We need a standard-size digital servo, the metal-gear kind, for the steering of 1/8 and 1/10 scale RC cars. The customer is a big kit maker who buys 200,000 a year and reopens the price every year. It's a middle-priced product: cost matters a lot, but stripped gears come back to us. We have the usual small-drive setup: die casting, stamping, injection moulding, CNC milling and turning, gear cutting, powder metal, hardening and grinding, plus a board assembler and catalogue suppliers.

It must fit their tray: a 40.5 x 20 mm window, four grommeted screws in 4.5 mm holes on 49 x 10 mm, and 32 mm of depth below the tray's top face. Only the cable exit may flex on the way in. The output sits on the long centre line, 10.1 mm from the middle, toward the cable end. It takes the standard 25-tooth, 5.9 mm arm with an M3 screw. Keep it under 60 g. The lead must reach a receiver 250 mm away and end in the usual three-way 2.54 mm plug.

At 6 V I want 6.5 kgf·cm for a few seconds, 0.23 N·m for as long as it's on, and 310° a second unloaded, drawing about 6 W at stall. A jammed arm means 0.69 N·m, and nothing may break. The receiver gives 4.8 to 6 V. Pulses of 0.9 to 2.1 ms must give 60° each way, and wider pulses must do no harm. Free play at the arm: 1° at most. It'll live with dust and constant shaking.

## Design

**What the arm asks for**

6.5 kgf·cm is 6.5 × 9.81 × 0.01 = 0.64 N·m, or 64 N on a 10 mm arm. That force also pushes the output sideways, level with the end of its spline. The jam case is 0.69 N·m, so I size teeth, pins and seats for that.

**Motor and ratio**

The window is 20 mm wide, so a round motor inside plastic walls can be about 17 mm across. I take a bought brushed motor, 17 × 18 mm: 3.3 mN·m at stall, 1 A, 15,000 rpm at 6 V. With an estimated 73% efficiency through teeth, pins and wires, 0.69 N·m needs 0.69 / (0.0033 × 0.73) = 286:1. I choose 288:1, which gives 0.69 N·m and 15,000 / 288 = 52 rpm, or 312° a second. A 25 mm long motor would have torque to spare, but the body already reaches 27.7 mm below the tray face. Even using up the 0.8 mm free under its tags, the longer one makes that 33.9 mm, against 32 allowed.

**Folding four stages into the window**

Three stages would need 6.6:1 each. With 10-tooth pinions at module 0.3, the finest we hob, the wheels would be 19.8 mm across in an 18 mm room. So there are four stages: 10:48, 10:50 and 12:48 at module 0.3, and 11:33 at module 0.5.

Laid in a row, their centre distances add up to 8.7 + 9 + 9 + 11 = 37.7 mm. The window leaves only 30.35 mm between the output axis and its far end. So the train folds back on itself: gears A and C share a centre pin, and gear B turns on an end pin.

The last centre distance is set by gear C's wheel, which must pass the output's collar: 7.38 + 3.3 = 10.68 mm. At 11 mm it clears by 0.3 mm.

**A pin where the motor shaft already is**

Folding puts gear B's axis 0.3 mm from the motor's. A hood on the gear deck therefore bridges the motor pinion and carries the end pin on its roof. It is open toward gear A. Gear B has a hollow hub that drops over the hood; a solid hub would have to start above it and raise the train by almost 4 mm.

**Teeth matched to their load**

Tooth force grows from 3.3 / 1.5 = 2.2 N at the motor to 690 / 8.25 = 84 N at the output, and the materials follow it.

- Gear A's wheel is moulded acetal. It is quiet at 3,125 rpm, and 2.2 N on a 1 mm face is little: 2.2 / (1 × 0.3 × 0.31) = 24 MPa at stall, against acetal's 60 MPa or so. The last factor, here and below, allows for roots thinned by the profile shift.
- Gear B's wheel is hobbed brass.
- Gear C's wheel is hobbed alloy steel. It sees about 35 N on a 2 mm face: 35 / (2 × 0.3 × 0.33) = 177 MPa, above brass's fatigue strength of about 140 MPa.
- The three pinions on the pins' gears are case-hardened steel, the motor pinion brass.
- The output gear is pressed from iron powder, which forms its teeth, spline and sensor socket in one stroke. Cutting them from bar would take several set-ups. Its last stage has the coarser module so that powder can fill the teeth. It is then tapped, drilled, hardened, and ground at both bearings. Root stress is 84 / (3.6 × 0.5 × 0.27) = 173 MPa, where hardened sintered steel breaks at roughly 600 MPa.

Pinions B and C are pressed into their wheels. I estimate that they slip above three times their stall torque; this needs a test.

The gears on the pins have 1.55 mm bores, 0.05 mm over the pin. On gear C that play alone would give 0.05 × 9.95 / 7.2 / 8.25 rad = 0.5° at the arm. Its bore is therefore honed to 1.51 mm after hardening and pressing, which leaves 0.1°.

**Holding the output and reading its angle**

A 5 kΩ potentiometer sits under the output and its split shaft enters the gear directly. Driving it from a side gear would add backlash to the reading. The shaft needs the middle of the output, so the lower bearing goes round it: a bronze bush on a hollow post, running in a recess of the gear. A 6 × 10 × 3 ball bearing holds the top.

The bearings' centres are 7.4 mm apart and the arm force acts 6.4 mm above the upper one. A jam at 0.69 N·m puts 69 N on that arm, which loads the ball bearing with 69 × 13.8 / 7.4 = 129 N and the bush with 60 N. Tooth force can add 12 N at the ball bearing and 77 N at the bush. At the post's foot, 137 N × 2.4 mm / 10.6 mm³ = 31 MPa. Even doubled for the sharp corner there, damp glass-filled nylon bears it, at about 110 MPa.

The centre pin carries gear C's two tooth forces, 84 and 35 N. Taken as points they bend it to about 42 × 5.45 / 0.33 = 700 MPa, so both pins are hardened needle rollers, which yield only above some 1,500 MPa. The pin's upper end presses on its nylon seat with about 77 / (1.5 × 1.7) = 30 MPa.

**Travel**

The controller is to end wide pulses at 90° each way. A 2 mm spring pin in the output wheel meets two posts in the top case at 100°, so only an outside force reaches them. The potentiometer turns 220°, more than the 200° between stops.

**Case**

There are three mouldings in PA6-GF30: a top case with the mounting tabs, a middle case with the gear deck, and a bottom cover. Walls are 0.9 to 1.3 mm, with less at the top case's lower rim, beside the screws, around the pins' ends and at the stop posts, and have 0.5 to 1° of draft. The volume pays for the moulds. The case parts weigh roughly 12 g; in aluminium they would weigh twice that and take the servo to about 63 g. Four 1.7 × 32 mm screws run from the cover through the middle case and cut their threads in the top case.

The drawings hold the case to ±0.1 mm in width and ±0.15 mm in length. Drawn 20.0 mm wide at the root of the tabs, half the cases would be too wide for the window. Below the tabs the body is therefore 40.2 × 19.7 mm. The motor and gears need all the room inside, so the difference comes off the outside of the walls. Above the tray the top case keeps its 20 mm.

**Board and lead**

The board fills the space beside the motor, under the potentiometer. It carries the controller, a 3.3 V regulator and a transistor bridge. The three-core lead leaves through a rubber boot that the case squeezes onto it. Inside, two wires go to the motor and three to the potentiometer. The latter have a loop of slack so that the board can swing out.

**Assembly and service**

Pins go into the deck first. The motor comes from below with its pinion on, and is held by two screws with locking patches. The potentiometer follows. Gear A must go in before the bush, whose edge overhangs it; then gear B, the output, and gear C, whose wheel lies over the output's. The ball bearing and top case close the train after greasing. The soldered board, boot, cover and four screws follow, and the labels come last. Taking out those four screws opens both ends. The lead is soldered, so replacing it needs an iron.

**Check against the brief**

The model below does not yet have the faster motor and the tighter output called for here; both hold up its release.

- Window: met when dry and flat, otherwise not yet shown. The body below the tabs is 40.2 × 19.7 mm plus a 0.05 mm label. At the top of its tolerances that makes 40.35 × 19.85 mm, which leaves 0.15 mm each way for warp and damp. Damp alone can swell the length by 0.3%, or 0.12 mm, so damp mouldings must be measured and the moulds corrected if they bind. The boot stands out 6.5 mm and must fold on the way in; to be tested.
- Holes, output position, spline, M3 and plug: met as drawn, with 4.5 mm holes on 49 × 10 mm, 10.1 mm from the middle, 25 teeth on 5.9 mm, an M3 thread and three ways at 2.54 mm.
- Depth: met, 27.7 mm of 32.
- Mass: met, 51 g estimated against 60.
- Lead: met, about 285 mm for 250.
- 6.5 kgf·cm: to be tested. By calculation 8% is in hand with the full 6 V at the motor, but the efficiency is an estimate and the lead and bridge drop some voltage. At 4.8 V stall falls to about 0.55 N·m, while the 3.3 V logic keeps 1.5 V in hand.
- 0.23 N·m for good: to be tested. It is a third of stall, with (1/3 A)² × 6 Ω = 0.7 W of heat, and more with the faster motor.
- Speed: missed by calculation. The motor's free speed gives 312° a second, under 1% in hand, and the drag of the greased train will take more. The motor must be wound faster for the same stall torque, by as much as a drag test shows; its stall current rises in step.
- Power: open. The present motor draws 1 A × 6 V, plus 10 mA for the logic, but the faster one goes over 6 W in step with its speed. A tenth faster would mean 6.6 W, so how far "about 6 W" stretches must be settled before the motor is ordered.
- Jam at 0.69 N·m: to be tested. By calculation the output teeth and the post hold; the pins' nylon seats and the press fits are the open points.
- Travel and wide pulses: to be tested. The mechanism turns 90° each way, short of its stops, against 60° asked; the pulse scaling and the 90° limit rest on the controller's program, which is still to be written.
- Free play: missed. With gear C's honed bore I estimate 0.6° at drawn sizes and 1.0° in the middle of the tolerances, so about half the servos come out above 1°. The backlash of the last mesh, only 0.03 / 8.25 rad = 0.2° at drawn sizes, and the output's play on its bush must both come down too, by amounts to be worked out so that no teeth bind. That sum must also count the closer bore, which lets gear C give way less where two centres come out near each other.
- Metal gears: met except for the first wheel, which is acetal. Will the customer accept that, or pay for a louder one in hobbed steel?
- Dust and shaking: the case is closed and the bearing shielded; to be tested. There are no seals, so it is not waterproof.
- Cost: not costed. The turned and hobbed gears are probably the dearest parts we make and the first place to look in the price talks.

design.py (build123d, millimetres) builds the pieces and their assembly, and ends with product, the parts list, where each made piece names the folder of its shop programs. Its other words: bodies: what moves as one, the first standing still; joins: how the copies of a body hold; joints: a tree, each at 0 in the pose drawn; stops: copies that meet at the end of a range; couples: gears, screws, belts and cables; cables: drawn only; order: each copy with the way it comes from, and how far; show: about six seconds of the product at work; yearly: how many are made in a year; spec: the ratings, loads, sizes and flows of such a product; drives: what moves each axis; tools: tool points with their payload; tolerances: datums, sizes and fits that matter, by piece. Part 1 of 2:

FILE: design.py
from collections import namedtuple
from math import acos, asin, atan, cos, hypot, pi, radians, sin, sqrt, tan

from build123d import *


ON_BASE, ALONG_X, OUTWARD = (Align.CENTER, Align.CENTER, Align.MIN), (Align.MIN, Align.CENTER, Align.CENTER), (Align.CENTER, Align.MIN)

# Case, in heights above its base
CASE_L, CASE_W, CORNER_R = 40.4, 20.0, 1.0
WAIST_L, WAIST_W = 40.2, 19.7  # the body below the tabs; with its label and a moulding spread of 0.15 and 0.1 it passes the standard 40.5 x 20 servo window
COVER_L, COVER_W = 40.0, 19.5
LOWER_SEAM, UPPER_SEAM, SHOULDER = 6.8, 27.2, 36.0
DRAFT, TAB_DRAFT, COVER_DRAFT, STEP_DRAFT = 0.5, 1.0, 1.0, 2.0
SEAM_CHAMFER, EDGE_R, ROOT_R = 0.15, 0.3, 0.2
WALL, SIDE_WALL, END_WALL, GEAR_WALL, FLOOR, RIB, RIB_ROOT, INNER_R, LEAD_IN = 1.2, 1.0, 0.9, 1.0, 1.3, 0.9, 1.1, 0.4, 0.3
DECK_UNDER, DECK_TOP = 24.2, 25.7
LIP_H, LIP_PLAY, END_LIP_L, SIDE_LIP_L, SIDE_LIP_PITCH, TONGUE_PITCH = 0.9, 0.05, 11.0, 6.0, 25.0, 10.4

# Mounting tabs: the standard servo pattern, four holes on 49 x 10
TAB_SPAN, TAB_W, TAB_T, TAB_Z, TAB_R = 54.6, 18.4, 2.5, 27.7, 1.7
MOUNT_L, MOUNT_W, MOUNT_D, MOUNT_SLOT = 49.0, 10.0, 4.5, 2.7
GUSSET_T, GUSSET_H, GUSSET_L = 1.1, 1.9, 6.8
TAB_RIM, TAB_POCKET = 0.9, 1.3

# Top of the case
PLATEAU_Z, PLATEAU_D, PLATEAU_W, PLATEAU_BLEND = 38.0, 19.6, 17.8, 3.0
PAD_Z, PAD_X, PAD_L, PAD_W, PAD_R, PAD_RIM, PAD_RECESS = 38.6, -8.4, 12.8, 18.0, 0.6, 0.9, 0.25
ARC_Z, ARC_D, BUMP_D = 37.9, 14.4, 3.6
BOSS_Z, BOSS_D, RING_Z, RING_D, OUTLET_D = 40.0, 13.4, 40.5, 10.9, 6.5

# Bottom cover and case screws
BEVEL, DIMPLE_D, DIMPLE_H = 1.5, 2.4, 0.3
GATE_D = 1.4
SCREW_L, SCREW_W, SCREW_SEAT, SCREW_RECESS_R = 36.4, 16.0, 1.8, 2.0
Screw = namedtuple("Screw", "d length head_d head_h")
CASE_SCREW = Screw(1.7, 32, 3.0, 1.3)
SCREW_CLEAR, SCREW_MOUTH, SCREW_PILOT, PILOT_END, COLUMN_R = 1.9, 2.05, 1.4, 34.6, 1.85

# Gear train, greased, 288 : 1 in four spur stages; each pinion's profile is shifted out, and its wheel's in by as much
Stage = namedtuple("Stage", "module pinion wheel shift")
STAGE_1 = Stage(0.3, 10, 48, 0.35)
STAGE_2 = Stage(0.3, 10, 50, 0.35)  # gear A to gear B
STAGE_3 = Stage(0.3, 12, 48, 0.4)  # gear B to gear C
STAGE_4 = Stage(0.5, 11, 33, 0.35)  # gear C to the output, coarse enough to be sintered
PRESSURE_ANGLE, TOOTH_DEPTH, ROOT_FILLET, TIP_ROOM = 20, 2.25, 0.38, 0.4  # depth and fillet in modules
THINNING, SINTERED_THINNING, MOULDED_THINNING = 0.01, 0.02, 0.04  # off each hobbed, sintered and acetal tooth, for backlash
GREASE_GAP, END_PLAY = 0.05, 0.25  # under each gear, and the float of each stack between deck and top case
OUTPUT_X = 10.1
CENTRE_X = OUTPUT_X - STAGE_4.module * (STAGE_4.pinion + STAGE_4.wheel) / 2
END_X = CENTRE_X - STAGE_2.module * (STAGE_2.pinion + STAGE_2.wheel) / 2
MOTOR_X = CENTRE_X - STAGE_1.module * (STAGE_1.pinion + STAGE_1.wheel) / 2
PIN_D, PIN_BOSS_D, GEAR_BORE, FINE_CHAMFER = 1.5, 3.8, 1.55, 0.15
PIN_SEAT_D, PIN_END_GAP = 1.485, 0.1  # cored by ground pins; the gear pins are pressed into the deck, and the top case is pushed on them
CENTRE_PIN_Z, CENTRE_PIN_L, END_PIN_Z, END_PIN_L = 23.9, 13.8, 29.6, 7.8
PINION_Z, PINION_H, PINION_BORE = 25.6, 1.7, 1.5
A_Z, A_FACE, A_PINION_H, A_SHANK_D, A_GRIP, A_GATE_D = 26.0, 1.0, 2.45, 3.4, 0.06, 2.6
B_Z, B_FACE, B_HUB_D, B_HUB_H, B_NECK_D, B_H, B_RECESS_D, B_RECESS_H = 27.5, 1.5, 10.0, 4.8, 6.0, 5.6, 7.4, 3.8
B_PINION_H, B_SHANK_D, B_BORE = 2.5, 3.0, 2.97
C_Z, C_PINION_H, C_FACE, C_SHANK_D, C_BORE = 29.5, 4.0, 2.0, 4.41, 4.37
C_PIN_BORE = 1.51  # honed after hardening and pressing, against free play at the arm
HOOD_X, HOOD_D, HOOD_ROOF, HOOD_FRONT, HOOD_NOSE_D = (MOTOR_X + END_X) / 2, 6.6, 28.1, CENTRE_X - 7.7, 3.0  # gear A drops past the nose

# Output gear: the 25T servo spline with its M3 arm screw
SPLINE_TEETH, SPLINE_D, SPLINE_ROOT_D, SPLINE_TOP, SPLINE_H = 25, 5.9, 5.4, 44.2, 4.6
ARM_THREAD, ARM_THREAD_L, CORE_D = 3.0, 5.0, 2.5
OUT_Z, OUT_FACE, OUT_RECESS_H, OUT_RECESS_D, COLLAR_D, JOURNAL_D = 29.6, 3.6, 1.8, 8.02, 6.6, 5.99
RUN_OUT_W, RUN_OUT_H, SOCKET_FLATS, SOCKET_H = 0.8, 0.3, 1.7, 3.0
LOAD_ARM = 10.0  # the lever at which a servo's kilograms are rated
TRAVEL, STOP_ANGLE = 90, 100  # each way: the controller's limit, and the stops beyond it
STOP_R, STOP_D, STOP_L, STOP_Z, STOP_WALL = 5.8, 2.0, 6.0, 29.9, 0.4
STOP_POST_T, STOP_POST_Y, STOP_CRADLE = 3.8, 5.3, 0.5
BEARING_BORE, BEARING_D, BEARING_H, BEARING_Z, RACE_GAP_D, RACE_RELIEF_D = 6.0, 10.0, 3.0, 36.3, 7.4, 8.4  # MR106ZZ
BUSH_D, BUSH_BORE, BUSH_Z = 7.99, 5.0, 28.0  # its outside is sized, and runs in the output's recess
POST_D, POST_BORE, PEDESTAL_D, PEDESTAL_FLAT = 5.08, 3.3, 7.6, 3.2
BUSH_H, PUNCH_LAND = OUT_Z + OUT_RECESS_H - END_PLAY - BUSH_Z, 0.15

# Bands of the gear train's fits, under and over the drawn size, and the zone in which a pinion's bore lies to its teeth
BORE_BAND, B_SHANK_BAND, C_SHANK_BAND, BUSH_BAND, BORE_ZONE = (0, 0.035), (-0.01, 0.012), (-0.022, 0), (-0.02, 0), 0.035
PIN_SEAT_BAND, MOTOR_SEAT_BAND, BEARING_SEAT_BAND, POST_BAND = (-0.02, 0.045), (-0.02, 0.055), (-0.045, 0.05), (-0.075, 0)

# Motor and potentiometer
MOTOR_D, MOTOR_L, MOTOR_FACE, MOTOR_BOSS_D, MOTOR_BOSS_H, MOTOR_SEAT_D = 17.0, 18.0, 22.1, 4.6, 1.2, 4.62
MOTOR_SHAFT_D, KNURL_D, KNURL_RIDGES, MOTOR_HOLES, MOTOR_THREAD_L, MOTOR_TAGS, TAG_L, TAG_T = 1.5, 1.6, 12, 10.4, 2.2, 11.0, 2.0, 0.3
MOTOR_SCREW, MOTOR_SCREW_Z, MOTOR_SCREW_CLEAR, MOTOR_SCREW_RECESS, MOTOR_PAD_D = Screw(1.6, 5, 3.2, 1.3), 25.4, 1.8, 3.5, 4.2
POT_W, POT_H, POT_FACE, POT_COLLAR_D, POT_COLLAR_H, POT_SHAFT_D = 11.0, 4.5, 22.7, 5.0, 1.2, 3.0
BLADE_D, BLADE_FLATS, BLADE_SLIT, BLADE_ROOM = 2.3, 1.8, 0.5, 0.6
POT_TAG_Y, POT_TAG_PITCH, POT_PLAY, POT_RIB_PITCH, POT_RIB_H = -4.5, 2.5, 0.1, 6.0, 4.0
POT_BEAD_D, POT_CRUSH = 0.8, 0.05  # a bead on each rib is crushed by the body, which then cannot turn
POT_SCREW, POT_WASHER_D, POT_WASHER_T, POT_PILOT, POT_BOSS_D = Screw(2.0, 5, 3.5, 1.7), 6.5, 0.5, 1.6, 4.2
POT_NIP, HEEL_L = 0.3, 1.3  # the washer bridges body and heel, and stays this far off its boss
POT_SCREW_X = OUTPUT_X - POT_W / 2 - POT_PLAY - POT_BOSS_D / 2

# Control board
BOARD_Z, BOARD_T, BOARD_X0, BOARD_X1, BOARD_W, BOARD_R, BOARD_PLAY = 10.6, 1.0, -0.85, 19.0, 17.4, 0.6, 0.2
BOARD_NOTCH_X, BOARD_NOTCH_Y, LEDGE_XS, LEDGE_Y, FENCE_Y, BOARD_POST_W = 16.1, 5.9, (1.4, 14.9), 7.6, 6.6, 1.5
WIRE_PITCH, WIRE_HOLE = 2.0, 0.8
LEAD_PADS = [(14.0, k * WIRE_PITCH) for k in (-1, 0, 1)]  # ground, supply, signal
MOTOR_PADS = [(0.4, k * WIRE_PITCH) for k in (-1, 1)]
POT_PADS = [(11.6 + k * WIRE_PITCH, 7.0) for k in (-1, 0, 1)]  # ground, wiper, 3.3 V
LOOP_AT, LOOP_R, LOOP_PITCH = (4.0, -1.5, 14.3), 3.9, 0.9  # slack in the potentiometer's wires, so that the board swings out

# Boot, lead and plug
BOOT_Z, NOTCH_W, NOTCH_H = 5.7, 6.0, 3.7
FLANGE_W, FLANGE_H, FLANGE_T, BOOT_R = 7.8, 5.0, 1.0, 0.8
NOSE_L, NOSE_ROOT, NOSE_TIP = 5.5, (6.8, 4.2), (5.3, 3.4)
CORE_WIRE_D = 1.2
MOTOR_WIRE_D, POT_WIRE_D = 0.9, 0.7
BOOT_NECK, BOOT_SLOT = (6.2, 4.1), (3.4, 1.0)  # squeezed between notch and ribbon, the boot grips the lead
PLUG_L, PLUG_W, PLUG_T, PLUG_PITCH = 15.4, 7.8, 2.6, 2.54  # JR servo plug, for 0.64 mm square pins
PLUG_AT, PLUG_HEADING, PLUG_ROLL = (49.1, 41.3, 4.1), 160, 115
PLUG_DIMPLE_X, PLUG_DIMPLE_D, PLUG_DIMPLE_H = 1.6, 0.9, 0.1
WINDOW_X, WINDOW_L, WINDOW_RELIEF, LATCH_L, LATCH_W, LATCH_HOOK = 4.4, 6.4, 0.25, 4.2, 1.2, 0.4
PLUG_CELL, PLUG_NOSE, PLUG_MOUTH, CONTACT_W, CONTACT_L, CONTACT_BOX_L, CONTACT_T = 1.8, 1.0, 1.0, 1.6, 11.5, 5.7, 0.2
# The lead's middle core: x, y, z, and the ribbon's roll (0: brown on the right, 90: brown on top)
LEAD_RUN = [(30.4, 0.4, 6.1, 30), (34.6, 2.9, 7.4, 75), (40.2, 7.8, 9.5, 95), (43.4, 14.2, 11, 100), (42.7, 21.4, 12.5, 115),
            (37.8, 29.3, 13.5, 110), (31.1, 35.1, 14, 90), (24.4, 36.3, 13.5, 80), (17.9, 33.3, 12, 85), (13, 29.2, 10, 90),
            (10.5, 24, 8, 90), (12.8, 17.3, 5.5, 90), (20, 11.2, 3, 90), (29.7, 5.9, 2, 90), (39.2, 4, 1.8, 90), (45.1, 6.8, 1.8, 90),
            (49.9, 13.8, 1.8, 90), (50, 21.1, 1.8, 80), (45.7, 26.6, 1.6, 50), (35.6, 33.8, 1.2, 20), (23.5, 39.2, 1, -15),
            (14.8, 42.1, 1.7, -55), (9.9, 46.3, 2.2, -80), (8.1, 53.7, 3.5, -90), (10.4, 61, 4.5, -90), (15.8, 64.4, 5.5, -90),
            (26.1, 64.5, 6.5, -90), (39.7, 61.3, 7, -90), (53.1, 57.6, 6.5, -90), (60.6, 52.2, 5.5, -90), (62.5, 44.4, 4.5, -90),
            (58.8, 39.5, 4, -100)]

# Labels
LABEL_T, SIDE_LABEL_L, SIDE_LABEL_H, LABEL_R = 0.05, 38.2, 19.8, 0.8
TOP_LABEL_L, TOP_LABEL_W, TOP_LABEL_R = 10.6, 15.8, 1.5

SCREWS = [(i * SCREW_L / 2, j * SCREW_W / 2) for i in (-1, 1) for j in (-1, 1)]
MOTOR_SCREWS = [(MOTOR_X, j * MOTOR_HOLES / 2) for j in (-1, 1)]


def level(z):
    return Plane.XY.offset(z)


def extrude_drafted(amount, angle, edge_r=0.0, mode=Mode.ADD):
    """Extrudes the last level sketch up or down, narrowing by the draft angle; edge_r rounds the far edge."""
    pull, prisms = Axis((0, 0, 0), (0, 0, amount)), []
    for prism in extrude(amount=amount, dir=(0, 0, 1), mode=Mode.PRIVATE).solids():
        parting = Plane(prism.faces().sort_by(pull)[0].center(), z_dir=pull.direction)
        prism = prism.draft(prism.faces().filter_by(Plane.XY, reverse=True), parting, angle)
        prisms.append(prism.fillet(edge_r, prism.faces().sort_by(pull)[-1].edges()) if edge_r else prism)
    add(prisms, mode=mode)


def roots(part, z):
    """The edges along which walls rise from the level faces at z."""
    walls = [face for face in part.faces() if face.bounding_box().max.Z > z + 0.1]
    return [edge for wall in walls for edge in wall.edges() if all(abs((edge @ t).Z - z) < 1e-4 for t in (0, 0.5, 1))]


def tip_radius(module, teeth, shift):
    return module * (teeth / 2 + 1 + shift)


def toothed(module, teeth, shift, thinning=THINNING):
    """An involute spur gear's outline, with a tooth on +X and a fillet at each root."""
    angle, fillet_r = radians(PRESSURE_ANGLE), ROOT_FILLET * module
    base, tip = module * teeth / 2 * cos(angle), tip_radius(module, teeth, shift)
    root = tip - TOOTH_DEPTH * module

    def half_angle(r):
        roll = acos(min(base / r, 1))
        return (pi / 2 + 2 * shift * tan(angle) - thinning / module) / teeth + tan(angle) - angle - tan(roll) + roll

    # The fillet meets the flank at its foot, on the involute or on the radial line under the base circle, and the root circle at its toe
    foot = sqrt(root * (root + 2 * fillet_r))
    spread = asin(fillet_r / (root + fillet_r))
    if foot > base:
        unwound = sqrt((root + fillet_r) ** 2 - base ** 2)
        foot, spread = hypot(base, unwound - fillet_r), atan(unwound / base) - atan((unwound - fillet_r) / base)
    start = max(base, foot)
    corners = [(root, half_angle(foot) + spread), *((r, half_angle(r)) for r in (foot, start, (start + tip) / 2, tip))]

    edges, pitch = [], 360 / teeth
    for side in (-1, 1):
        toe, *flank = [Vector(r * cos(turn), side * r * sin(turn)) for r, turn in corners]
        edges += [Edge.make_tangent_arc(toe, toe.cross(Vector(0, 0, side)), flank[0]), Edge.make_three_point_arc(*flank[1:])]
        if foot < base:
            edges.append(Edge.make_line(*flank[:2]))
    edges += [Edge.make_line(flank[-1], (flank[-1].X, -flank[-1].Y)), Edge.make_line(toe, Vector(toe.X, -toe.Y).rotate(Axis.Z, pitch))]
    face = Face(Wire([edge.rotate(Axis.Z, k * pitch) for k in range(teeth) for edge in edges]))
    return face if face.normal_at().Z > 0 else -face


def wheel(stage, thinning=THINNING):
    return toothed(stage.module, stage.wheel, -stage.shift, thinning)


def pinion(stage, thinning=THINNING):
    return toothed(stage.module, stage.pinion, stage.shift, thinning)


def spline():
    """The outline of the output's spline: V teeth with a land at tip and root."""
    corners = [(SPLINE_ROOT_D, -0.42), (SPLINE_D, -0.14), (SPLINE_D, 0.14), (SPLINE_ROOT_D, 0.42)]
    turns = [(d / 2, 2 * pi * (k + share) / SPLINE_TEETH) for k in range(SPLINE_TEETH) for d, share in corners]
    return Face(Wire.make_polygon([(r * cos(a), r * sin(a)) for r, a in turns]))


def gear_a_shank(grip=0.0):
    """The pinion's teeth, turned down to stubs; less the grip, the hole in the wheel."""
    return pinion(STAGE_2, THINNING + grip) & Circle((A_SHANK_D - grip) / 2)


def two_flats(d, across):
    """The section of the potentiometer's blade, or of its socket."""
    return Circle(d / 2) & Rectangle(d, across)


def from_below(x, y, z):
    """Where a hole starts that runs upward."""
    return Plane((x, y, z), z_dir=(0, 0, -1))


def both_sides(x, y):
    """Places at +y and -y, each with its own Y pointing outward."""
    return Locations(Location((x, y, 0)), Location((x, -y, 0), (0, 0, 180)))


def make_top_case():
    tab_top, foot, ceiling = TAB_Z + TAB_T, SHOULDER - 2 * EDGE_R, PLATEAU_Z - WALL
    room_l, room_w, room_end = CASE_L - 2 * GEAR_WALL, CASE_W - 2 * GEAR_WALL, PAD_X - PAD_L / 2 + WALL
    pin_seats = [(CENTRE_X, C_Z + C_PINION_H + C_FACE + END_PLAY, CENTRE_PIN_Z + CENTRE_PIN_L + PIN_END_GAP),
                 (END_X, B_Z + B_H + B_PINION_H + END_PLAY, END_PIN_Z + END_PIN_L + PIN_END_GAP)]
    bearing_mouth, bearing_seat = BEARING_Z - 2 * GREASE_GAP, BEARING_Z + BEARING_H
    stop_x, stop_y, post_end = OUTPUT_X + STOP_R * cos(radians(STOP_ANGLE)), STOP_R * sin(radians(STOP_ANGLE)), OUT_Z + OUT_FACE + TIP_ROOM
    with BuildPart() as case:
        with BuildSketch(level(TAB_Z)):
            RectangleRounded(CASE_L, CASE_W, CORNER_R)
        extrude_drafted(SHOULDER - TAB_Z, DRAFT, EDGE_R)
        with BuildSketch(level(TAB_Z)):
            RectangleRounded(WAIST_L, WAIST_W, CORNER_R)
        extrude_drafted(UPPER_SEAM - TAB_Z, 5)

        # Mounting tabs with open holes, pockets below and gussets above
        with BuildSketch(level(TAB_Z)) as tabs:
            RectangleRounded(TAB_SPAN, TAB_W, TAB_R)
            with GridLocations(MOUNT_L, MOUNT_W, 2, 2):
                Circle(MOUNT_D / 2, mode=Mode.SUBTRACT)
            with GridLocations(MOUNT_L + MOUNT_D, MOUNT_W, 2, 2):
                Rectangle(MOUNT_D, MOUNT_SLOT, mode=Mode.SUBTRACT)
            fillet([v for v in tabs.vertices() if abs(v.X) > MOUNT_L / 2 and abs(v.Y) < (MOUNT_W + MOUNT_SLOT) / 2 + 0.1], EDGE_R)
        extrude_drafted(TAB_T, TAB_DRAFT, EDGE_R / 2)
        with BuildSketch(level(TAB_Z)):
            Rectangle(TAB_SPAN - 2 * TAB_RIM, MOUNT_W - MOUNT_SLOT - 2 * TAB_RIM)
            Rectangle(MOUNT_L, MOUNT_W - MOUNT_SLOT)
            Rectangle(CASE_L + 0.2, MOUNT_W, mode=Mode.SUBTRACT)
            with GridLocations(MOUNT_L, MOUNT_W, 2, 2):
                Circle(MOUNT_D / 2 + TAB_RIM, mode=Mode.SUBTRACT)
        extrude(amount=TAB_POCKET, mode=Mode.SUBTRACT)
        with BuildPart() as gusset:
            with BuildSketch(Plane.XZ):
                root, tip, sunk = CASE_L / 2 - EDGE_R, CASE_L / 2 + GUSSET_L, tab_top - 0.8
                Polygon((root, sunk), (tip, sunk), (tip, tab_top - 0.1), (root, tab_top + GUSSET_H), align=None)
            extrude(amount=GUSSET_T / 2, both=True)
            fillet(gusset.edges().sort_by(SortBy.LENGTH)[-2:], EDGE_R)
            mirror(about=Plane.YZ)

        # Plateau over the gears, the arc over gear B, the stepped boss round the output, and the label pad with the centre pin's bump
        with BuildSketch(level(foot)) as plateau:
            with Locations((OUTPUT_X, 0)):
                Circle(PLATEAU_D / 2)
            with Locations((PAD_X, 0)):
                Rectangle(OUTPUT_X - PAD_X, PLATEAU_W, align=(Align.MIN, Align.CENTER))
            fillet(plateau.vertices().filter_by_position(Axis.X, CENTRE_X, OUTPUT_X), PLATEAU_BLEND)
        extrude_drafted(PLATEAU_Z - foot, STEP_DRAFT, EDGE_R)
        for x, d, top in ((END_X, ARC_D, ARC_Z), (OUTPUT_X, BOSS_D, BOSS_Z), (OUTPUT_X, RING_D, RING_Z)):
            with BuildSketch(level(foot)), Locations((x, 0)):
                Circle(d / 2 + (top - foot) * tan(radians(STEP_DRAFT)))
            extrude_drafted(top - foot, STEP_DRAFT, EDGE_R)
        with BuildSketch(level(foot)):
            with Locations((PAD_X, 0)):
                RectangleRounded(PAD_L, PAD_W, PAD_R)
            with Locations((CENTRE_X, 0)):
                Circle(BUMP_D / 2)
        extrude_drafted(PAD_Z - foot, STEP_DRAFT, EDGE_R / 2)
        with BuildSketch(level(PAD_Z)), Locations((PAD_X, 0)):
            RectangleRounded(PAD_L - 2 * PAD_RIM, PAD_W - 2 * PAD_RIM, PAD_R)
        extrude_drafted(-PAD_RECESS, 10, mode=Mode.SUBTRACT)

        # Blends at the roots of the tabs and of each step
        fillet([edge for edge in roots(case, tab_top) if abs(edge.center().X) < CASE_L / 2 and edge.length > GUSSET_T], EDGE_R)
        for z, radius in ((SHOULDER, ROOT_R), (PLATEAU_Z, EDGE_R / 2), (BOSS_Z, EDGE_R / 2)):
            fillet(roots(case, z), radius)

        # Gear room, with screw columns, bearing boss, pin bosses and the two hollow stop posts left standing
        with BuildPart(mode=Mode.SUBTRACT):
            with BuildSketch(level(UPPER_SEAM)) as room:
                Rectangle(room_l, room_w)
                with Locations(*SCREWS):
                    Circle(COLUMN_R, mode=Mode.SUBTRACT)
                fillet(room.vertices(), INNER_R)
            extrude_drafted(SHOULDER - WALL - UPPER_SEAM, DRAFT, EDGE_R / 2)
            with BuildSketch(level(SHOULDER - WALL)):
                with Locations((OUTPUT_X, 0)):
                    Circle(PLATEAU_D / 2 - WALL)
                with Locations((room_end, 0)):
                    RectangleRounded(OUTPUT_X - room_end, PLATEAU_W - WALL - GEAR_WALL, PAD_R, align=(Align.MIN, Align.CENTER))
                with Locations((END_X, 0)):
                    Circle(ARC_D / 2 - WALL)
            extrude_drafted(PLATEAU_Z - SHOULDER, TAB_DRAFT)
            for x, z, d in [(OUTPUT_X, bearing_mouth, BEARING_D + 2 * WALL), *((x, z, PIN_BOSS_D) for x, z, _ in pin_seats)]:
                with Locations((x, 0, z)):
                    Cone(d / 2, d / 2 + 0.1, ceiling - z, align=ON_BASE, mode=Mode.SUBTRACT)
            with BuildSketch(level(ceiling)), both_sides(stop_x + STOP_CRADLE - (STOP_D + STOP_POST_T) / 2, STOP_POST_Y):
                Rectangle(STOP_POST_T, CASE_W / 2 - STOP_POST_Y, align=OUTWARD)
                with Locations((0, WALL)):
                    Rectangle(STOP_POST_T - 2 * WALL, CASE_W / 2, align=OUTWARD, mode=Mode.SUBTRACT)
            extrude_drafted(post_end - ceiling, DRAFT, mode=Mode.SUBTRACT)
            # Each post takes the stop pin in a cradle of its own radius
            with BuildSketch(level(post_end)), both_sides(stop_x, stop_y):
                Circle(STOP_D / 2)
            extrude(amount=bearing_mouth - FINE_CHAMFER - post_end)

        # Bearing seat, relieved over the inner ring; pin seats; pilot holes of the case screws
        with BuildSketch(Plane.XZ.shift_origin((OUTPUT_X, 0, 0))):
            relief = bearing_seat + 0.2
            Polygon((0, bearing_mouth), (BEARING_D / 2 + LEAD_IN, bearing_mouth), (BEARING_D / 2, bearing_mouth + LEAD_IN), (BEARING_D / 2, bearing_seat),
                    (RACE_RELIEF_D / 2, bearing_seat), (RACE_RELIEF_D / 2, relief), (OUTLET_D / 2, relief), (OUTLET_D / 2, RING_Z), (0, RING_Z), align=None)
        revolve(axis=Axis((OUTPUT_X, 0, 0), (0, 0, 1)), mode=Mode.SUBTRACT)
        for x, mouth, end in pin_seats:
            with Locations(from_below(x, 0, mouth)):
                CounterSinkHole(PIN_SEAT_D / 2, PIN_SEAT_D / 2 + FINE_CHAMFER, end - mouth, 90)
        with Locations(*[from_below(x, y, UPPER_SEAM) for x, y in SCREWS]):
            CounterSinkHole(SCREW_PILOT / 2, SCREW_CLEAR / 2, PILOT_END - UPPER_SEAM, 60)
    return case.part


def make_middle_case():
    room_l, room_w = WAIST_L - 2 * END_WALL, WAIST_W - 2 * SIDE_WALL
    lip_l, lip_w = CASE_L - 2 * (GEAR_WALL + LIP_PLAY), CASE_W - 2 * (GEAR_WALL + LIP_PLAY)
    pot_boss, hood_top, post_h = POT_FACE - POT_H + POT_NIP, B_Z + B_RECESS_H - GREASE_GAP, BUSH_Z + BUSH_H - LEAD_IN - DECK_TOP
    bosses = [([(MOTOR_X, 0)], MOTOR_BOSS_D + 2 * WALL, MOTOR_FACE), (MOTOR_SCREWS, MOTOR_PAD_D, MOTOR_FACE), ([(CENTRE_X, 0)], PIN_BOSS_D, MOTOR_FACE),
              ([(OUTPUT_X, 0)], POT_COLLAR_D + 2 * WALL, POT_FACE), ([(POT_SCREW_X, 0)], POT_BOSS_D, pot_boss)]
    # Ribs on the side walls (x, inner edge, lower end): under the output's post, round the potentiometer, ledges for the board, and its fence toward the motor
    ribs = [(OUTPUT_X, POT_COLLAR_D / 2, POT_FACE), *((OUTPUT_X + k * POT_RIB_PITCH / 2, POT_W / 2 + POT_PLAY, DECK_UNDER - POT_RIB_H) for k in (-1, 1)),
            *((x, LEDGE_Y, BOARD_Z + BOARD_T) for x in LEDGE_XS), (BOARD_X0 - RIB / 2 - 0.1, FENCE_Y, BOARD_Z - BOARD_T)]
    with BuildPart() as case:
        with BuildSketch(level(LOWER_SEAM)):
            RectangleRounded(WAIST_L, WAIST_W, CORNER_R)
        extrude_drafted(UPPER_SEAM - LOWER_SEAM, DRAFT)
        chamfer(case.edges().group_by(Axis.Z)[-1], SEAM_CHAMFER)

        # Room for motor, potentiometer and board, with columns, bosses and ribs left standing
        with BuildPart(mode=Mode.SUBTRACT):
            with BuildSketch(level(LOWER_SEAM)) as room:
                Rectangle(room_l, room_w)
                with Locations(*SCREWS):
                    Circle(COLUMN_R, mode=Mode.SUBTRACT)
                fillet(room.vertices(), INNER_R + 0.2)
            extrude_drafted(DECK_UNDER - LOWER_SEAM, DRAFT, INNER_R)
            for spots, d, z in bosses:
                with BuildSketch(level(DECK_UNDER)), Locations(*spots):
                    Circle(d / 2)
                extrude_drafted(z - DECK_UNDER, DRAFT, mode=Mode.SUBTRACT)
            for x, y, z in ribs:
                with BuildSketch(level(DECK_UNDER)), both_sides(x, y):
                    Rectangle(RIB_ROOT, WAIST_W / 2 - y, align=OUTWARD)
                extrude_drafted(z - DECK_UNDER, DRAFT, mode=Mode.SUBTRACT)

        # The potentiometer's seat, which runs along the whole length of its face from the screw's boss on; the washer's heel; the crush beads
        with BuildSketch(level(DECK_UNDER)), Locations((POT_SCREW_X + POT_SCREW.d / 2, 0)):
            Rectangle(OUTPUT_X + (POT_W - POT_SCREW.d) / 2 - POT_SCREW_X, POT_BOSS_D, align=(Align.MIN, Align.CENTER))
        extrude_drafted(POT_FACE - DECK_UNDER, DRAFT)
        with BuildSketch(level(DECK_UNDER)), Locations((POT_SCREW_X - POT_WASHER_D / 2 + FINE_CHAMFER, 0)):
            Rectangle(HEEL_L, RIB_ROOT, align=(Align.MIN, Align.CENTER))
        extrude_drafted(POT_FACE - POT_H - DECK_UNDER, DRAFT)
        with BuildPart() as beads:
            with Locations((OUTPUT_X, 0, DECK_UNDER - POT_RIB_H)), GridLocations(POT_RIB_PITCH, POT_W - 2 * POT_CRUSH + POT_BEAD_D, 2, 2):
                Cylinder(POT_BEAD_D / 2, POT_RIB_H, align=ON_BASE)
            chamfer(beads.edges().group_by(Axis.Z)[0], LEAD_IN)

        # Sunken gear deck, and the lips that locate the top case
        with BuildSketch(level(DECK_TOP)):
            Rectangle(lip_l - 2 * RIB, lip_w - 2 * RIB)
            with Locations(*SCREWS):
                Circle(COLUMN_R + 0.2, mode=Mode.SUBTRACT)
        extrude(amount=UPPER_SEAM - DECK_TOP, mode=Mode.SUBTRACT)
        with BuildPart() as lips:
            with BuildSketch(level(UPPER_SEAM)):
                with GridLocations(lip_l - RIB, 0, 2, 1):
                    Rectangle(RIB, END_LIP_L)
                with GridLocations(SIDE_LIP_PITCH, lip_w - RIB, 2, 2):
                    Rectangle(SIDE_LIP_L, RIB)
            extrude(amount=LIP_H)
            chamfer(lips.edges().group_by(Axis.Z)[-1], LEAD_IN)

        # Hood over the motor pinion, open toward gear A, with the end pin's seat on it; the motor's seat; the centre pin's seat
        with BuildSketch(level(DECK_TOP)):
            with Locations((HOOD_X, 0)):
                Circle(HOOD_D / 2)
            with Locations((HOOD_FRONT, 0)):
                Rectangle(HOOD_D, 2 * HOOD_D, align=(Align.MIN, Align.CENTER), mode=Mode.SUBTRACT)
        extrude_drafted(HOOD_ROOF + WALL - DECK_TOP, TAB_DRAFT, EDGE_R)
        with BuildSketch(level(HOOD_ROOF)), Locations((END_X, 0)):
            Circle(HOOD_NOSE_D / 2)
        extrude_drafted(hood_top - HOOD_ROOF, DRAFT)
        with Locations(from_below(MOTOR_X, 0, MOTOR_FACE)):
            CounterSinkHole(MOTOR_SEAT_D / 2, MOTOR_SEAT_D / 2 + LEAD_IN, HOOD_ROOF - MOTOR_FACE, 90)
        with Locations((CENTRE_X, 0, DECK_TOP)):
            Cylinder(PIN_BOSS_D / 2, A_Z - GREASE_GAP - DECK_TOP, align=ON_BASE)
        for x, mouth, end in ((CENTRE_X, A_Z - GREASE_GAP, CENTRE_PIN_Z), (END_X, hood_top, END_PIN_Z)):
            with Locations((x, 0, mouth)):
                CounterSinkHole(PIN_SEAT_D / 2, PIN_SEAT_D / 2 + FINE_CHAMFER, mouth - end, 90)

        # Hollow post for the bush, on a pedestal that is cut back for gear A
        with BuildSketch(level(DECK_TOP)), Locations((OUTPUT_X, 0)):
            Circle(PEDESTAL_D / 2)
            with Locations((-PEDESTAL_FLAT, 0)):
                Rectangle(BUSH_D, BUSH_D, align=(Align.MAX, Align.CENTER), mode=Mode.SUBTRACT)
        extrude_drafted(BUSH_Z - DECK_TOP, TAB_DRAFT)
        with BuildPart() as post:
            with Locations((OUTPUT_X, 0, DECK_TOP)):
                Cylinder(POST_D / 2, post_h, align=ON_BASE)
            chamfer(post.edges().group_by(Axis.Z)[-1], LEAD_IN)
        with Locations(from_below(OUTPUT_X, 0, POT_FACE)):
            CounterBoreHole(POST_BORE / 2, (POT_COLLAR_D + POT_PLAY) / 2, POT_COLLAR_H + 0.1, OUT_Z + OUT_RECESS_H - POT_FACE)

        # Screw holes and the upper part of the boot's notch
        for mouth, way in ((LOWER_SEAM, 1), (UPPER_SEAM, -1)):
            with BuildSketch(level(mouth)), Locations(*SCREWS):
                Circle(SCREW_MOUTH / 2)
            extrude_drafted(way * (UPPER_SEAM - LOWER_SEAM) / 2, DRAFT, mode=Mode.SUBTRACT)
        with Locations(*[(x, y, DECK_TOP) for x, y in MOTOR_SCREWS]):
            CounterBoreHole(MOTOR_SCREW_CLEAR / 2, MOTOR_SCREW_RECESS / 2, DECK_TOP - MOTOR_SCREW_Z, DECK_TOP - MOTOR_FACE)
        with Locations(from_below(POT_SCREW_X, 0, pot_boss)):
            CounterSinkHole(POT_PILOT / 2, POT_SCREW.d / 2, DECK_UNDER - pot_boss, 60)
        with Locations((WAIST_L / 2, 0, BOOT_Z)):
            Box(3 * WALL, NOTCH_W, NOTCH_H, mode=Mode.SUBTRACT)
    return case.part


def make_bottom_cover():
    room_l, room_w = COVER_L - 2 * END_WALL, COVER_W - 2 * SIDE_WALL
    lean = LOWER_SEAM * tan(radians(COVER_DRAFT))
    with BuildPart() as cover:
        with BuildSketch(level(LOWER_SEAM)):
            RectangleRounded(COVER_L, COVER_W, CORNER_R)
        extrude_drafted(-LOWER_SEAM, COVER_DRAFT)
        for plane, edge in ((Plane.YZ, COVER_W / 2 - lean), (Plane.XZ, COVER_L / 2 - lean)):
            with BuildSketch(plane):
                Polygon((edge - BEVEL, 0), (edge + 1, 0), (edge + 1, BEVEL + 1), align=None)
                mirror(about=Plane.YZ)
            extrude(amount=COVER_L / 2, both=True, mode=Mode.SUBTRACT)

        # Hollow, with the screw columns left standing
        with BuildPart(mode=Mode.SUBTRACT) as room:
            with BuildSketch(level(LOWER_SEAM)):
                Rectangle(room_l, room_w)
            extrude_drafted(FLOOR - LOWER_SEAM, COVER_DRAFT)
            fillet(room.edges().group_by(Axis.Z)[0], WALL)
            with Locations(*[(x, y, FLOOR) for x, y in SCREWS]):
                Cone(COLUMN_R + 0.15, COLUMN_R, LOWER_SEAM - FLOOR, align=ON_BASE, mode=Mode.SUBTRACT)
                Cone(SCREW_RECESS_R + WALL, SCREW_RECESS_R + WALL - 0.1, SCREW_SEAT, align=ON_BASE, mode=Mode.SUBTRACT)

        # Posts that keep the board under its ledges, and tongues that enter the middle case
        with BuildPart() as posts:
            for x in LEDGE_XS:
                with BuildSketch(level(FLOOR)), both_sides(x, room_w / 2 + 0.1):
                    Rectangle(RIB_ROOT, BOARD_POST_W, align=(Align.CENTER, Align.MAX))
                extrude_drafted(BOARD_Z - BOARD_PLAY - FLOOR, DRAFT)
            with BuildSketch(level(FLOOR)), GridLocations(room_l - RIB, TONGUE_PITCH, 2, 2):
                Rectangle(RIB_ROOT, RIB_ROOT)
            extrude_drafted(LOWER_SEAM + LIP_H - FLOOR, DRAFT)
            chamfer([edge for top in posts.faces().filter_by(Plane.XY) if top.center().Z > LOWER_SEAM for edge in top.edges()], 0.2)

        # Open corner recesses for the screw heads, the gate in its dimple, and the lower part of the boot's notch
        with BuildSketch(), GridLocations(SCREW_L + 2 * SCREW_RECESS_R, SCREW_W + 2 * SCREW_RECESS_R, 2, 2):
            RectangleRounded(4 * SCREW_RECESS_R, 4 * SCREW_RECESS_R, SCREW_RECESS_R)
        extrude_drafted(SCREW_SEAT, STEP_DRAFT, mode=Mode.SUBTRACT)
        with BuildSketch(), Locations(*SCREWS):
            Circle(SCREW_CLEAR / 2)
        extrude(amount=LOWER_SEAM, mode=Mode.SUBTRACT)
        Cone(DIMPLE_D / 2, DIMPLE_D / 2 - DIMPLE_H, DIMPLE_H, align=ON_BASE, mode=Mode.SUBTRACT)
        with Locations((0, 0, DIMPLE_H / 2)):
            Cylinder(GATE_D / 2, DIMPLE_H, align=ON_BASE)
        with Locations((COVER_L / 2, 0, BOOT_Z)):
            Box(3 * WALL, NOTCH_W, NOTCH_H, mode=Mode.SUBTRACT)
    return cover.part


def make_boot():
    """Along X from the outside of the case wall, which lies in the groove between its two flanges."""
    groove = END_WALL + 0.2
    with BuildPart() as boot:
        for x in (0, -groove - FLANGE_T):
            with BuildSketch(Plane.YZ.offset(x)):
                RectangleRounded(FLANGE_W, FLANGE_H, BOOT_R)
            extrude(amount=FLANGE_T)
        with BuildSketch(Plane.YZ):
            Rectangle(*BOOT_NECK)
        extrude(amount=-groove)
        for x, size in ((FLANGE_T, NOSE_ROOT), (FLANGE_T + NOSE_L, NOSE_TIP)):
            with BuildSketch(Plane.YZ.offset(x)):
                RectangleRounded(*size, BOOT_R)
        loft()
        fillet(boot.faces().sort_by(Axis.X)[-1].edges(), EDGE_R)
        with BuildSketch(Plane.YZ):
            SlotOverall(*BOOT_SLOT)
        extrude(amount=FLANGE_T + NOSE_L, both=True, mode=Mode.SUBTRACT)
    return boot.part


def bore(d, mouth, lead_in=FINE_CHAMFER):
    """A through bore with a lead-in at the given mouth."""
    with Locations(mouth):
        CounterSinkHole(d / 2, d / 2 + lead_in, counter_sink_angle=90)


def make_motor_pinion():
    with BuildPart() as gear:
        extrude(pinion(STAGE_1), PINION_H)
        bore(PINION_BORE, from_below(0, 0, 0))
    return gear.part


def make_gear_a():
    """The acetal wheel; its toothed hole is pressed on the steel pinion, and its middle is drilled out with the gate."""
    hole = gear_a_shank(A_GRIP)
    with BuildPart() as gear:
        extrude(wheel(STAGE_1, MOULDED_THINNING), A_FACE)
        extrude(hole, A_FACE, mode=Mode.SUBTRACT)
        Hole(A_GATE_D / 2)
    return gear.part


def make_gear_a_pinion():
    """The full teeth stand on z = 0; their stubs below key the wheel."""
    shank = level(-A_FACE) * gear_a_shank()
    with BuildPart() as gear:
        extrude(pinion(STAGE_2), A_PINION_H)
        extrude(shank, A_FACE)
        bore(GEAR_BORE, from_below(0, 0, -A_FACE))
    return gear.part


def make_gear_b_wheel():
    """Its hollow hub covers the deck's hood and lifts the pinion to gear C's wheel."""
    with BuildPart() as gear:
        extrude(wheel(STAGE_2), B_FACE)
        Cylinder(B_HUB_D / 2, B_HUB_H, align=ON_BASE)
        Cylinder(B_NECK_D / 2, B_H, align=ON_BASE)
        Cylinder(B_RECESS_D / 2, B_RECESS_H, align=ON_BASE, mode=Mode.SUBTRACT)
        bore(B_BORE, level(B_H))
    return gear.part


def make_shanked_pinion(stage, width, shank_d, shank_l, pin_bore=GEAR_BORE):
    """The teeth stand on z = 0; the shank below is pressed into its wheel."""
    with BuildPart() as gear:
        with Locations((0, 0, -shank_l)):
            Cylinder(shank_d / 2, shank_l, align=ON_BASE)
        chamfer(gear.edges().group_by(Axis.Z)[0], FINE_CHAMFER)
        extrude(pinion(stage), width)
        bore(pin_bore, from_below(0, 0, -shank_l))
        bore(pin_bore, level(width))
    return gear.part


def make_gear_b_pinion():
    return make_shanked_pinion(STAGE_3, B_PINION_H, B_SHANK_D, B_H - B_RECESS_H)


def make_gear_c_pinion():
    return make_shanked_pinion(STAGE_4, C_PINION_H, C_SHANK_D, C_FACE, C_PIN_BORE)


def make_gear_c_wheel():
    with BuildPart() as gear:
        extrude(wheel(STAGE_3), C_FACE)
        bore(C_BORE, from_below(0, 0, 0))
    return gear.part


def make_output_gear():
    top, spline_foot, socket = SPLINE_TOP - OUT_Z, SPLINE_TOP - SPLINE_H - OUT_Z, two_flats(CORE_D, SOCKET_FLATS)
    with BuildPart() as gear:
        extrude(wheel(STAGE_4, SINTERED_THINNING), OUT_FACE)
        Cylinder(COLLAR_D / 2, BEARING_Z - OUT_Z, align=ON_BASE)
        Cylinder(JOURNAL_D / 2, spline_foot, align=ON_BASE)
        extrude(level(spline_foot) * spline(), SPLINE_H)
        # The spline's end is chamfered, down to a flat for the punch
        with BuildSketch(Plane.XZ):
            land = SPLINE_D / 2 - PUNCH_LAND
            Polygon((land - FINE_CHAMFER, top), (land, top - FINE_CHAMFER), (SPLINE_D, top - FINE_CHAMFER), (SPLINE_D, top), align=None)
        revolve(axis=Axis.Z, mode=Mode.SUBTRACT)
        # The recess runs on the bush, and ends in a run-out groove
        Cylinder(OUT_RECESS_D / 2, OUT_RECESS_H, align=ON_BASE, mode=Mode.SUBTRACT)
        chamfer(gear.edges().group_by(Axis.Z)[0].sort_by(SortBy.LENGTH)[-1], FINE_CHAMFER)
        with BuildSketch(Plane.XZ), Locations((OUT_RECESS_D / 2, OUT_RECESS_H)):
            Polygon((0, 0), (0, RUN_OUT_H), (RUN_OUT_H - RUN_OUT_W, RUN_OUT_H), (-RUN_OUT_W, 0), align=None)
        revolve(axis=Axis.Z, mode=Mode.SUBTRACT)
        # One cored hole: two flats at its foot turn the potentiometer, and its top is tapped for the arm screw
        extrude(socket, OUT_RECESS_H + SOCKET_H, mode=Mode.SUBTRACT)
        with Locations((0, 0, top)):
            CounterBoreHole(CORE_D / 2, ARM_THREAD / 2, ARM_THREAD_L, top - OUT_RECESS_H - SOCKET_H)
        with Locations((STOP_R, 0)):
            Hole(STOP_D / 2)
    return gear.part


def make_bush():
    """Each chamfer ends in a flat, so that the punches have no feather edge."""
    with BuildPart() as bush:
        Cylinder(BUSH_D / 2 - PUNCH_LAND, BUSH_H, align=ON_BASE)
        Hole(BUSH_BORE / 2 + PUNCH_LAND)
        chamfer(bush.edges().filter_by(GeomType.CIRCLE), FINE_CHAMFER)
        with BuildSketch(level(FINE_CHAMFER)):
            Circle(BUSH_D / 2)
            Circle(BUSH_BORE / 2, mode=Mode.SUBTRACT)
        extrude(amount=BUSH_H - 2 * FINE_CHAMFER)
    return bush.part


def make_board():
    with BuildPart() as board:
        with BuildSketch() as outline:
            with Locations((BOARD_X0, 0)):
                Rectangle(BOARD_NOTCH_X - BOARD_X0, BOARD_W, align=(Align.MIN, Align.CENTER))
                Rectangle(BOARD_X1 - BOARD_X0, 2 * BOARD_NOTCH_Y, align=(Align.MIN, Align.CENTER))
            fillet(outline.vertices(), BOARD_R)
            with Locations(*LEAD_PADS, *MOTOR_PADS, *POT_PADS):
                Circle(WIRE_HOLE / 2, mode=Mode.SUBTRACT)
        extrude(amount=BOARD_T)
    return board.part


def make_label(length, width, radius):
    with BuildPart() as label:
        with BuildSketch():
            RectangleRounded(length, width, radius)
        extrude(amount=LABEL_T)
    return label.part


def make_side_label():
    return make_label(SIDE_LABEL_L, SIDE_LABEL_H, LABEL_R)


def make_top_label():
    return make_label(TOP_LABEL_L, TOP_LABEL_W, TOP_LABEL_R)


def make_motor():
    """The can hangs from its face at z = 0, with a bearing boss at each end and two solder tags."""
    with BuildPart() as motor:
        with Locations((0, 0, -MOTOR_L)):
            Cylinder(MOTOR_D / 2, MOTOR_L, align=ON_BASE)
        fillet(motor.edges().group_by(Axis.Z)[-1], 0.6)
        with Locations((0, 0, -MOTOR_L - MOTOR_BOSS_H)):
            Cylinder(MOTOR_BOSS_D / 2, MOTOR_L + 2 * MOTOR_BOSS_H, align=ON_BASE)
        fillet(motor.edges().group_by(Axis.Z)[0] + motor.edges().group_by(Axis.Z)[-1], LEAD_IN)
        with Locations((0, 0, -MOTOR_L - TAG_L)), GridLocations(0, MOTOR_TAGS, 1, 2):
            Box(1.6, TAG_T, TAG_L, align=ON_BASE)
        with Locations((0, 0, MOTOR_BOSS_H)):
            Hole(MOTOR_SHAFT_D / 2 + 0.02, MOTOR_L + MOTOR_BOSS_H)
        with GridLocations(0, MOTOR_HOLES, 1, 2):
            Hole(MOTOR_SCREW.d / 2, MOTOR_THREAD_L)
    return motor.part


def make_motor_rotor():
    """The shaft, with a straight knurl under the pinion."""
    seat = PINION_Z - MOTOR_FACE
    with BuildPart() as rotor:
        with Locations((0, 0, GREASE_GAP - MOTOR_L)):
            Cylinder(MOTOR_SHAFT_D / 2, seat + PINION_H + MOTOR_L - GREASE_GAP, align=ON_BASE)
        chamfer(rotor.edges().group_by(Axis.Z)[-1], FINE_CHAMFER)
        with BuildSketch(level(seat)):
            Circle(KNURL_D / 2)
            with PolarLocations(KNURL_D / 2, KNURL_RIDGES):
                RegularPolygon(KNURL_D - MOTOR_SHAFT_D, 4, mode=Mode.SUBTRACT)
        extrude(amount=PINION_H - FINE_CHAMFER)
    return rotor.part


def make_potentiometer():
    """The body hangs from its face at z = 0."""
    with BuildPart() as pot:
        with BuildSketch():
            RectangleRounded(POT_W, POT_W, 1)
        extrude(amount=-POT_H)
        chamfer(pot.edges().group_by(Axis.Z)[-1], POT_PLAY)
        Cylinder(POT_COLLAR_D / 2, POT_COLLAR_H, align=ON_BASE)
        chamfer(pot.edges().group_by(Axis.Z)[-1], LEAD_IN)
        with Locations((0, POT_TAG_Y, -POT_H - TAG_L)), GridLocations(POT_TAG_PITCH, 0, 3, 1):
            Box(1.0, TAG_T, TAG_L, align=ON_BASE)
        with Locations((0, 0, POT_COLLAR_H)):
            Hole(POT_SHAFT_D / 2 + 0.02, POT_H)
    return pot.part


def make_potentiometer_shaft():
    """Its split blade is drawn free; the socket springs it together, so that it turns without play."""
    foot, shoulder = POT_COLLAR_H - POT_H + GREASE_GAP, OUT_Z + OUT_RECESS_H - BLADE_ROOM - POT_FACE
    blade = level(shoulder) * two_flats(BLADE_D, BLADE_FLATS)
    with BuildPart() as shaft:
        with Locations((0, 0, foot)):
            Cylinder(POT_SHAFT_D / 2, shoulder - foot, align=ON_BASE)
        extrude(blade, SOCKET_H)
        chamfer(shaft.edges().group_by(Axis.Z)[-1].filter_by(Axis.X), LEAD_IN)
        with Locations((0, 0, shoulder)):
            Box(POT_SHAFT_D, BLADE_SLIT, 2 * SOCKET_H, mode=Mode.SUBTRACT)
    return shaft.part


def make_ring(inside, outside):
    with BuildPart() as ring:
        Cylinder(outside / 2, BEARING_H, align=ON_BASE)
        Hole(inside / 2)
        chamfer(ring.edges().filter_by(GeomType.CIRCLE), 0.1)
    return ring.part


def make_bearing_inner():
    return make_ring(BEARING_BORE, RACE_GAP_D)


def make_bearing_outer():
    return make_ring(RACE_GAP_D + 0.1, BEARING_D)


def make_pin(d, length):
    with BuildPart() as pin:
        Cylinder(d / 2, length, align=ON_BASE)
        chamfer(pin.edges().filter_by(GeomType.CIRCLE), d / 10)
    return pin.part


def make_stop_pin():
    """A slotted spring pin as it sits, squeezed from 2.3 to the size of its hole; the slot faces outward, so the stop posts meet its sides."""
    with BuildPart() as pin:
        add(make_pin(STOP_D, STOP_L))
        Hole(STOP_D / 2 - STOP_WALL)
        Box(STOP_D, STOP_WALL / 2, 2 * STOP_L, align=ALONG_X, mode=Mode.SUBTRACT)
    return pin.part


def make_screw(size, pointed=False, washer=False):
    """A cross-recessed pan head on z = 0, the shank toward -z."""
    d, length, head_d, head_h = size
    tip_r, tip_l = (0.1 * d, 0.8 * d) if pointed else (0.38 * d, 0.12 * d)
    with BuildPart() as screw:
        with BuildSketch(Plane.XZ) as profile:
            Polygon((0, -length), (tip_r, -length), (d / 2, tip_l - length), (d / 2, 0), (head_d / 2, 0), (head_d / 2, head_h), (0, head_h), align=None)
            fillet(profile.vertices().group_by(Axis.Y)[-1].sort_by(Axis.X)[-1], 0.55 * head_h)
        revolve(axis=Axis.Z)
        if washer:
            Cylinder(POT_WASHER_D / 2, POT_WASHER_T, align=ON_BASE)
        for plane in (Plane.XZ, Plane.YZ):
            with BuildSketch(plane):
                Polygon((-0.15 * d, 0.3 * head_h), (0.15 * d, 0.3 * head_h), (0.55 * d, head_h), (-0.55 * d, head_h), align=None)
            extrude(amount=0.12 * d, both=True, mode=Mode.SUBTRACT)
    return screw.part

def make_plug():
    """Along X from the wire end; the latches lie in the +Z face."""
    with BuildPart() as plug:
        Box(PLUG_L, PLUG_W, PLUG_T, align=ALONG_X)
        chamfer(plug.edges().filter_by(Axis.X), 0.1)
        with GridLocations(0, PLUG_PITCH, 1, 3):
            Box(PLUG_L - PLUG_NOSE, PLUG_CELL, PLUG_CELL, align=ALONG_X, mode=Mode.SUBTRACT)
            Box(PLUG_L, PLUG_MOUTH, PLUG_MOUTH, align=ALONG_X, mode=Mode.SUBTRACT)
        with Locations((PLUG_DIMPLE_X, 0, -PLUG_T / 2)), GridLocations(0, 1.5 * PLUG_PITCH, 1, 2):
            Cylinder(PLUG_DIMPLE_D / 2, PLUG_DIMPLE_H, align=ON_BASE, mode=Mode.SUBTRACT)
        # The face is relieved over the windows; in each a tongue hooks behind its contact's box
        with Locations((WINDOW_X, 0, PLUG_T / 2)):
            Box(WINDOW_L, PLUG_W, 2 * WINDOW_RELIEF, align=ALONG_X, mode=Mode.SUBTRACT)
        with Locations((WINDOW_X, 0, (PLUG_T + PLUG_CELL) / 4)), GridLocations(0, PLUG_PITCH, 1, 3):
            skin = (PLUG_T - PLUG_CELL) / 2
            Box(WINDOW_L, PLUG_CELL, skin, align=ALONG_X, mode=Mode.SUBTRACT)
            Box(LATCH_L, LATCH_W, skin, align=ALONG_X)
            with Locations((LATCH_L - LATCH_W, 0, -(skin + LATCH_HOOK) / 2)):
                Box(LATCH_W, LATCH_W, LATCH_HOOK, align=ALONG_X)
    return plug.part


def make_contact():
    """Along X from the wire end: the barrels that are crimped on insulation and copper, then the box that takes the pin."""
    with BuildPart() as contact:
        with Locations((CONTACT_L - CONTACT_BOX_L, 0, 0)):
            Box(CONTACT_BOX_L, CONTACT_W, CONTACT_W, align=ALONG_X)
            Box(CONTACT_BOX_L, 0.7, 0.7, align=ALONG_X, mode=Mode.SUBTRACT)
        with Locations((0, 0, (CONTACT_T - CONTACT_W) / 2)):
            Box(CONTACT_L - CONTACT_BOX_L, 1.0, CONTACT_T, align=ALONG_X)
        for x, d in ((0, CORE_WIRE_D), (1.5 * CONTACT_W, CORE_WIRE_D / 2)):
            with BuildSketch(Plane.YZ.offset(x)), Locations((0, (d - CORE_WIRE_D) / 2)):
                Circle(d / 2 + 0.9 * CONTACT_T)
                Circle(d / 2 + 0.01, mode=Mode.SUBTRACT)
            extrude(amount=CONTACT_W)
    return contact.part


PLUG_PLACE = Location(PLUG_AT, (0, 0, PLUG_HEADING)) * Rotation(PLUG_ROLL, 0, 0)
CONTACT_PLACES = [PLUG_PLACE * Location((PLUG_L - PLUG_NOSE - CONTACT_L, k * PLUG_PITCH, 0)) for k in (-1, 0, 1)]
SIDE_LABEL_Z = (LOWER_SEAM + UPPER_SEAM) / 2
SIDE_LABEL_Y = (SIDE_LABEL_Z - LOWER_SEAM) * tan(radians(DRAFT)) - WAIST_W / 2

if __name__ == "__main__":
    case_screw, motor_screw, contact = make_screw(CASE_SCREW, pointed=True), make_screw(MOTOR_SCREW), make_contact()
    assembly = Compound(children=[
        Location((0, 0, 0)) * make_middle_case(),  # Middle case-1
        Location((0, 0, 0)) * make_top_case(),  # Top case-1
        Location((0, 0, 0)) * make_bottom_cover(),  # Bottom cover-1
        *[Location((x, y, SCREW_SEAT), (180, 0, 0)) * case_screw for x, y in SCREWS],  # Case screw
        Location((MOTOR_X, 0, MOTOR_FACE)) * make_motor(),  # Motor-1
        Location((MOTOR_X, 0, MOTOR_FACE)) * make_motor_rotor(),  # Motor rotor-1
        *[Location((x, y, MOTOR_SCREW_Z)) * motor_screw for x, y in MOTOR_SCREWS],  # Motor screw
        Location((MOTOR_X, 0, PINION_Z), (0, 0, 180 / STAGE_1.pinion)) * make_motor_pinion(),  # Motor pinion-1
        Location((CENTRE_X, 0, CENTRE_PIN_Z)) * make_pin(PIN_D, CENTRE_PIN_L),  # Centre pin-1
        Location((END_X, 0, END_PIN_Z)) * make_pin(PIN_D, END_PIN_L),  # End pin-1
        Location((CENTRE_X, 0, A_Z)) * make_gear_a(),  # Gear A-1
        Location((CENTRE_X, 0, A_Z + A_FACE)) * make_gear_a_pinion(),  # Gear A pinion-1
        Location((END_X, 0, B_Z), (0, 0, 180 / STAGE_2.wheel)) * make_gear_b_wheel(),  # Gear B wheel-1
        Location((END_X, 0, B_Z + B_H), (0, 0, 180 / STAGE_3.pinion)) * make_gear_b_pinion(),  # Gear B pinion-1
        Location((CENTRE_X, 0, C_Z + C_PINION_H), (180, 0, 0)) * make_gear_c_pinion(),  # Gear C pinion-1
        Location((CENTRE_X, 0, C_Z + C_PINION_H)) * make_gear_c_wheel(),  # Gear C wheel-1
        Location((OUTPUT_X, 0, OUT_Z)) * make_output_gear(),  # Output gear-1
        Location((OUTPUT_X + STOP_R, 0, STOP_Z)) * make_stop_pin(),  # Stop pin-1
        Location((OUTPUT_X, 0, BUSH_Z)) * make_bush(),  # Bush-1
        Location((OUTPUT_X, 0, BEARING_Z)) * make_bearing_inner(),  # Bearing inner ring-1
        Location((OUTPUT_X, 0, BEARING_Z)) * make_bearing_outer(),  # Bearing outer ring-1
        Location((OUTPUT_X, 0, POT_FACE)) * make_potentiometer(),  # Potentiometer-1
        Location((OUTPUT_X, 0, POT_FACE)) * make_potentiometer_shaft(),  # Potentiometer shaft-1
        Location((POT_SCREW_X, 0, POT_FACE - POT_H), (180, 0, 0)) * make_screw(POT_SCREW, washer=True),  # Potentiometer screw-1
        Location((0, 0, BOARD_Z)) * make_board(),  # Control board-1
        Location((WAIST_L / 2, 0, BOOT_Z)) * make_boot(),  # Boot-1
        PLUG_PLACE * make_plug(),  # Plug-1
        *[place * contact for place in CONTACT_PLACES],  # Plug contact
        Location((0, SIDE_LABEL_Y, SIDE_LABEL_Z), (90 - DRAFT, 0, 0)) * make_side_label(),  # Side label-1
        Location((PAD_X, 0, PAD_Z - PAD_RECESS)) * make_top_label(),  # Top label-1
    ])


def point(at, way):
    return ["case", [round(v, 2) for v in at], [round(v, 3) for v in Vector(way).normalized()]]


def lead_core(k, finish):
    """Core k of the ribbon (-1 brown, 0 red, 1 orange), from its pad through the boot to its contact."""
    (x, y), place = LEAD_PADS[k + 1], CONTACT_PLACES[k + 1]
    nose, into_plug = WAIST_L / 2 + FLANGE_T + NOSE_L, Plane(place).x_dir
    through = [point((x, y, BOARD_Z), (0, 0, -1)), point((WAIST_L / 2 - 2.3, k * CORE_WIRE_D, BOOT_Z), (1, 0, 0)), point((nose, k * CORE_WIRE_D, BOOT_Z), (1, 0, 0))]
    run = [Vector(nose, 0, BOOT_Z), *(Vector(row[:3]) for row in LEAD_RUN), Vector(PLUG_AT)]
    for before, here, after, row in zip(run, run[1:], run[2:], LEAD_RUN):
        way = ((after - here).normalized() + (here - before).normalized()).normalized()
        right = way.cross(Vector(0, 0, 1)).normalized()
        across = right * cos(radians(row[3])) + right.cross(way) * sin(radians(row[3]))
        through.append(point(here - across * k * CORE_WIRE_D, way))
    through += [point(place.position - into_plug * (PLUG_L - PLUG_NOSE - CONTACT_L), into_plug), point(place.position + into_plug, into_plug)]
    return {"d": CORE_WIRE_D, "finish": finish, "through": through}


def motor_wire(k, finish):
    (x, y), side = MOTOR_PADS[k], 2 * k - 1
    low = MOTOR_FACE - MOTOR_L - TAG_L + 0.6
    return {"d": MOTOR_WIRE_D, "finish": finish, "through": [
        point((MOTOR_X + 0.8, side * MOTOR_TAGS / 2, low), (1, 0, 0)), point((x - 3.6, side * 3.4, low), (1, -0.4 * side, 0)),
        point((x, y + 0.3 * side, low + 3.8), (0, -0.15 * side, 1)), point((x, y, BOARD_Z), (0, 0, 1))]}
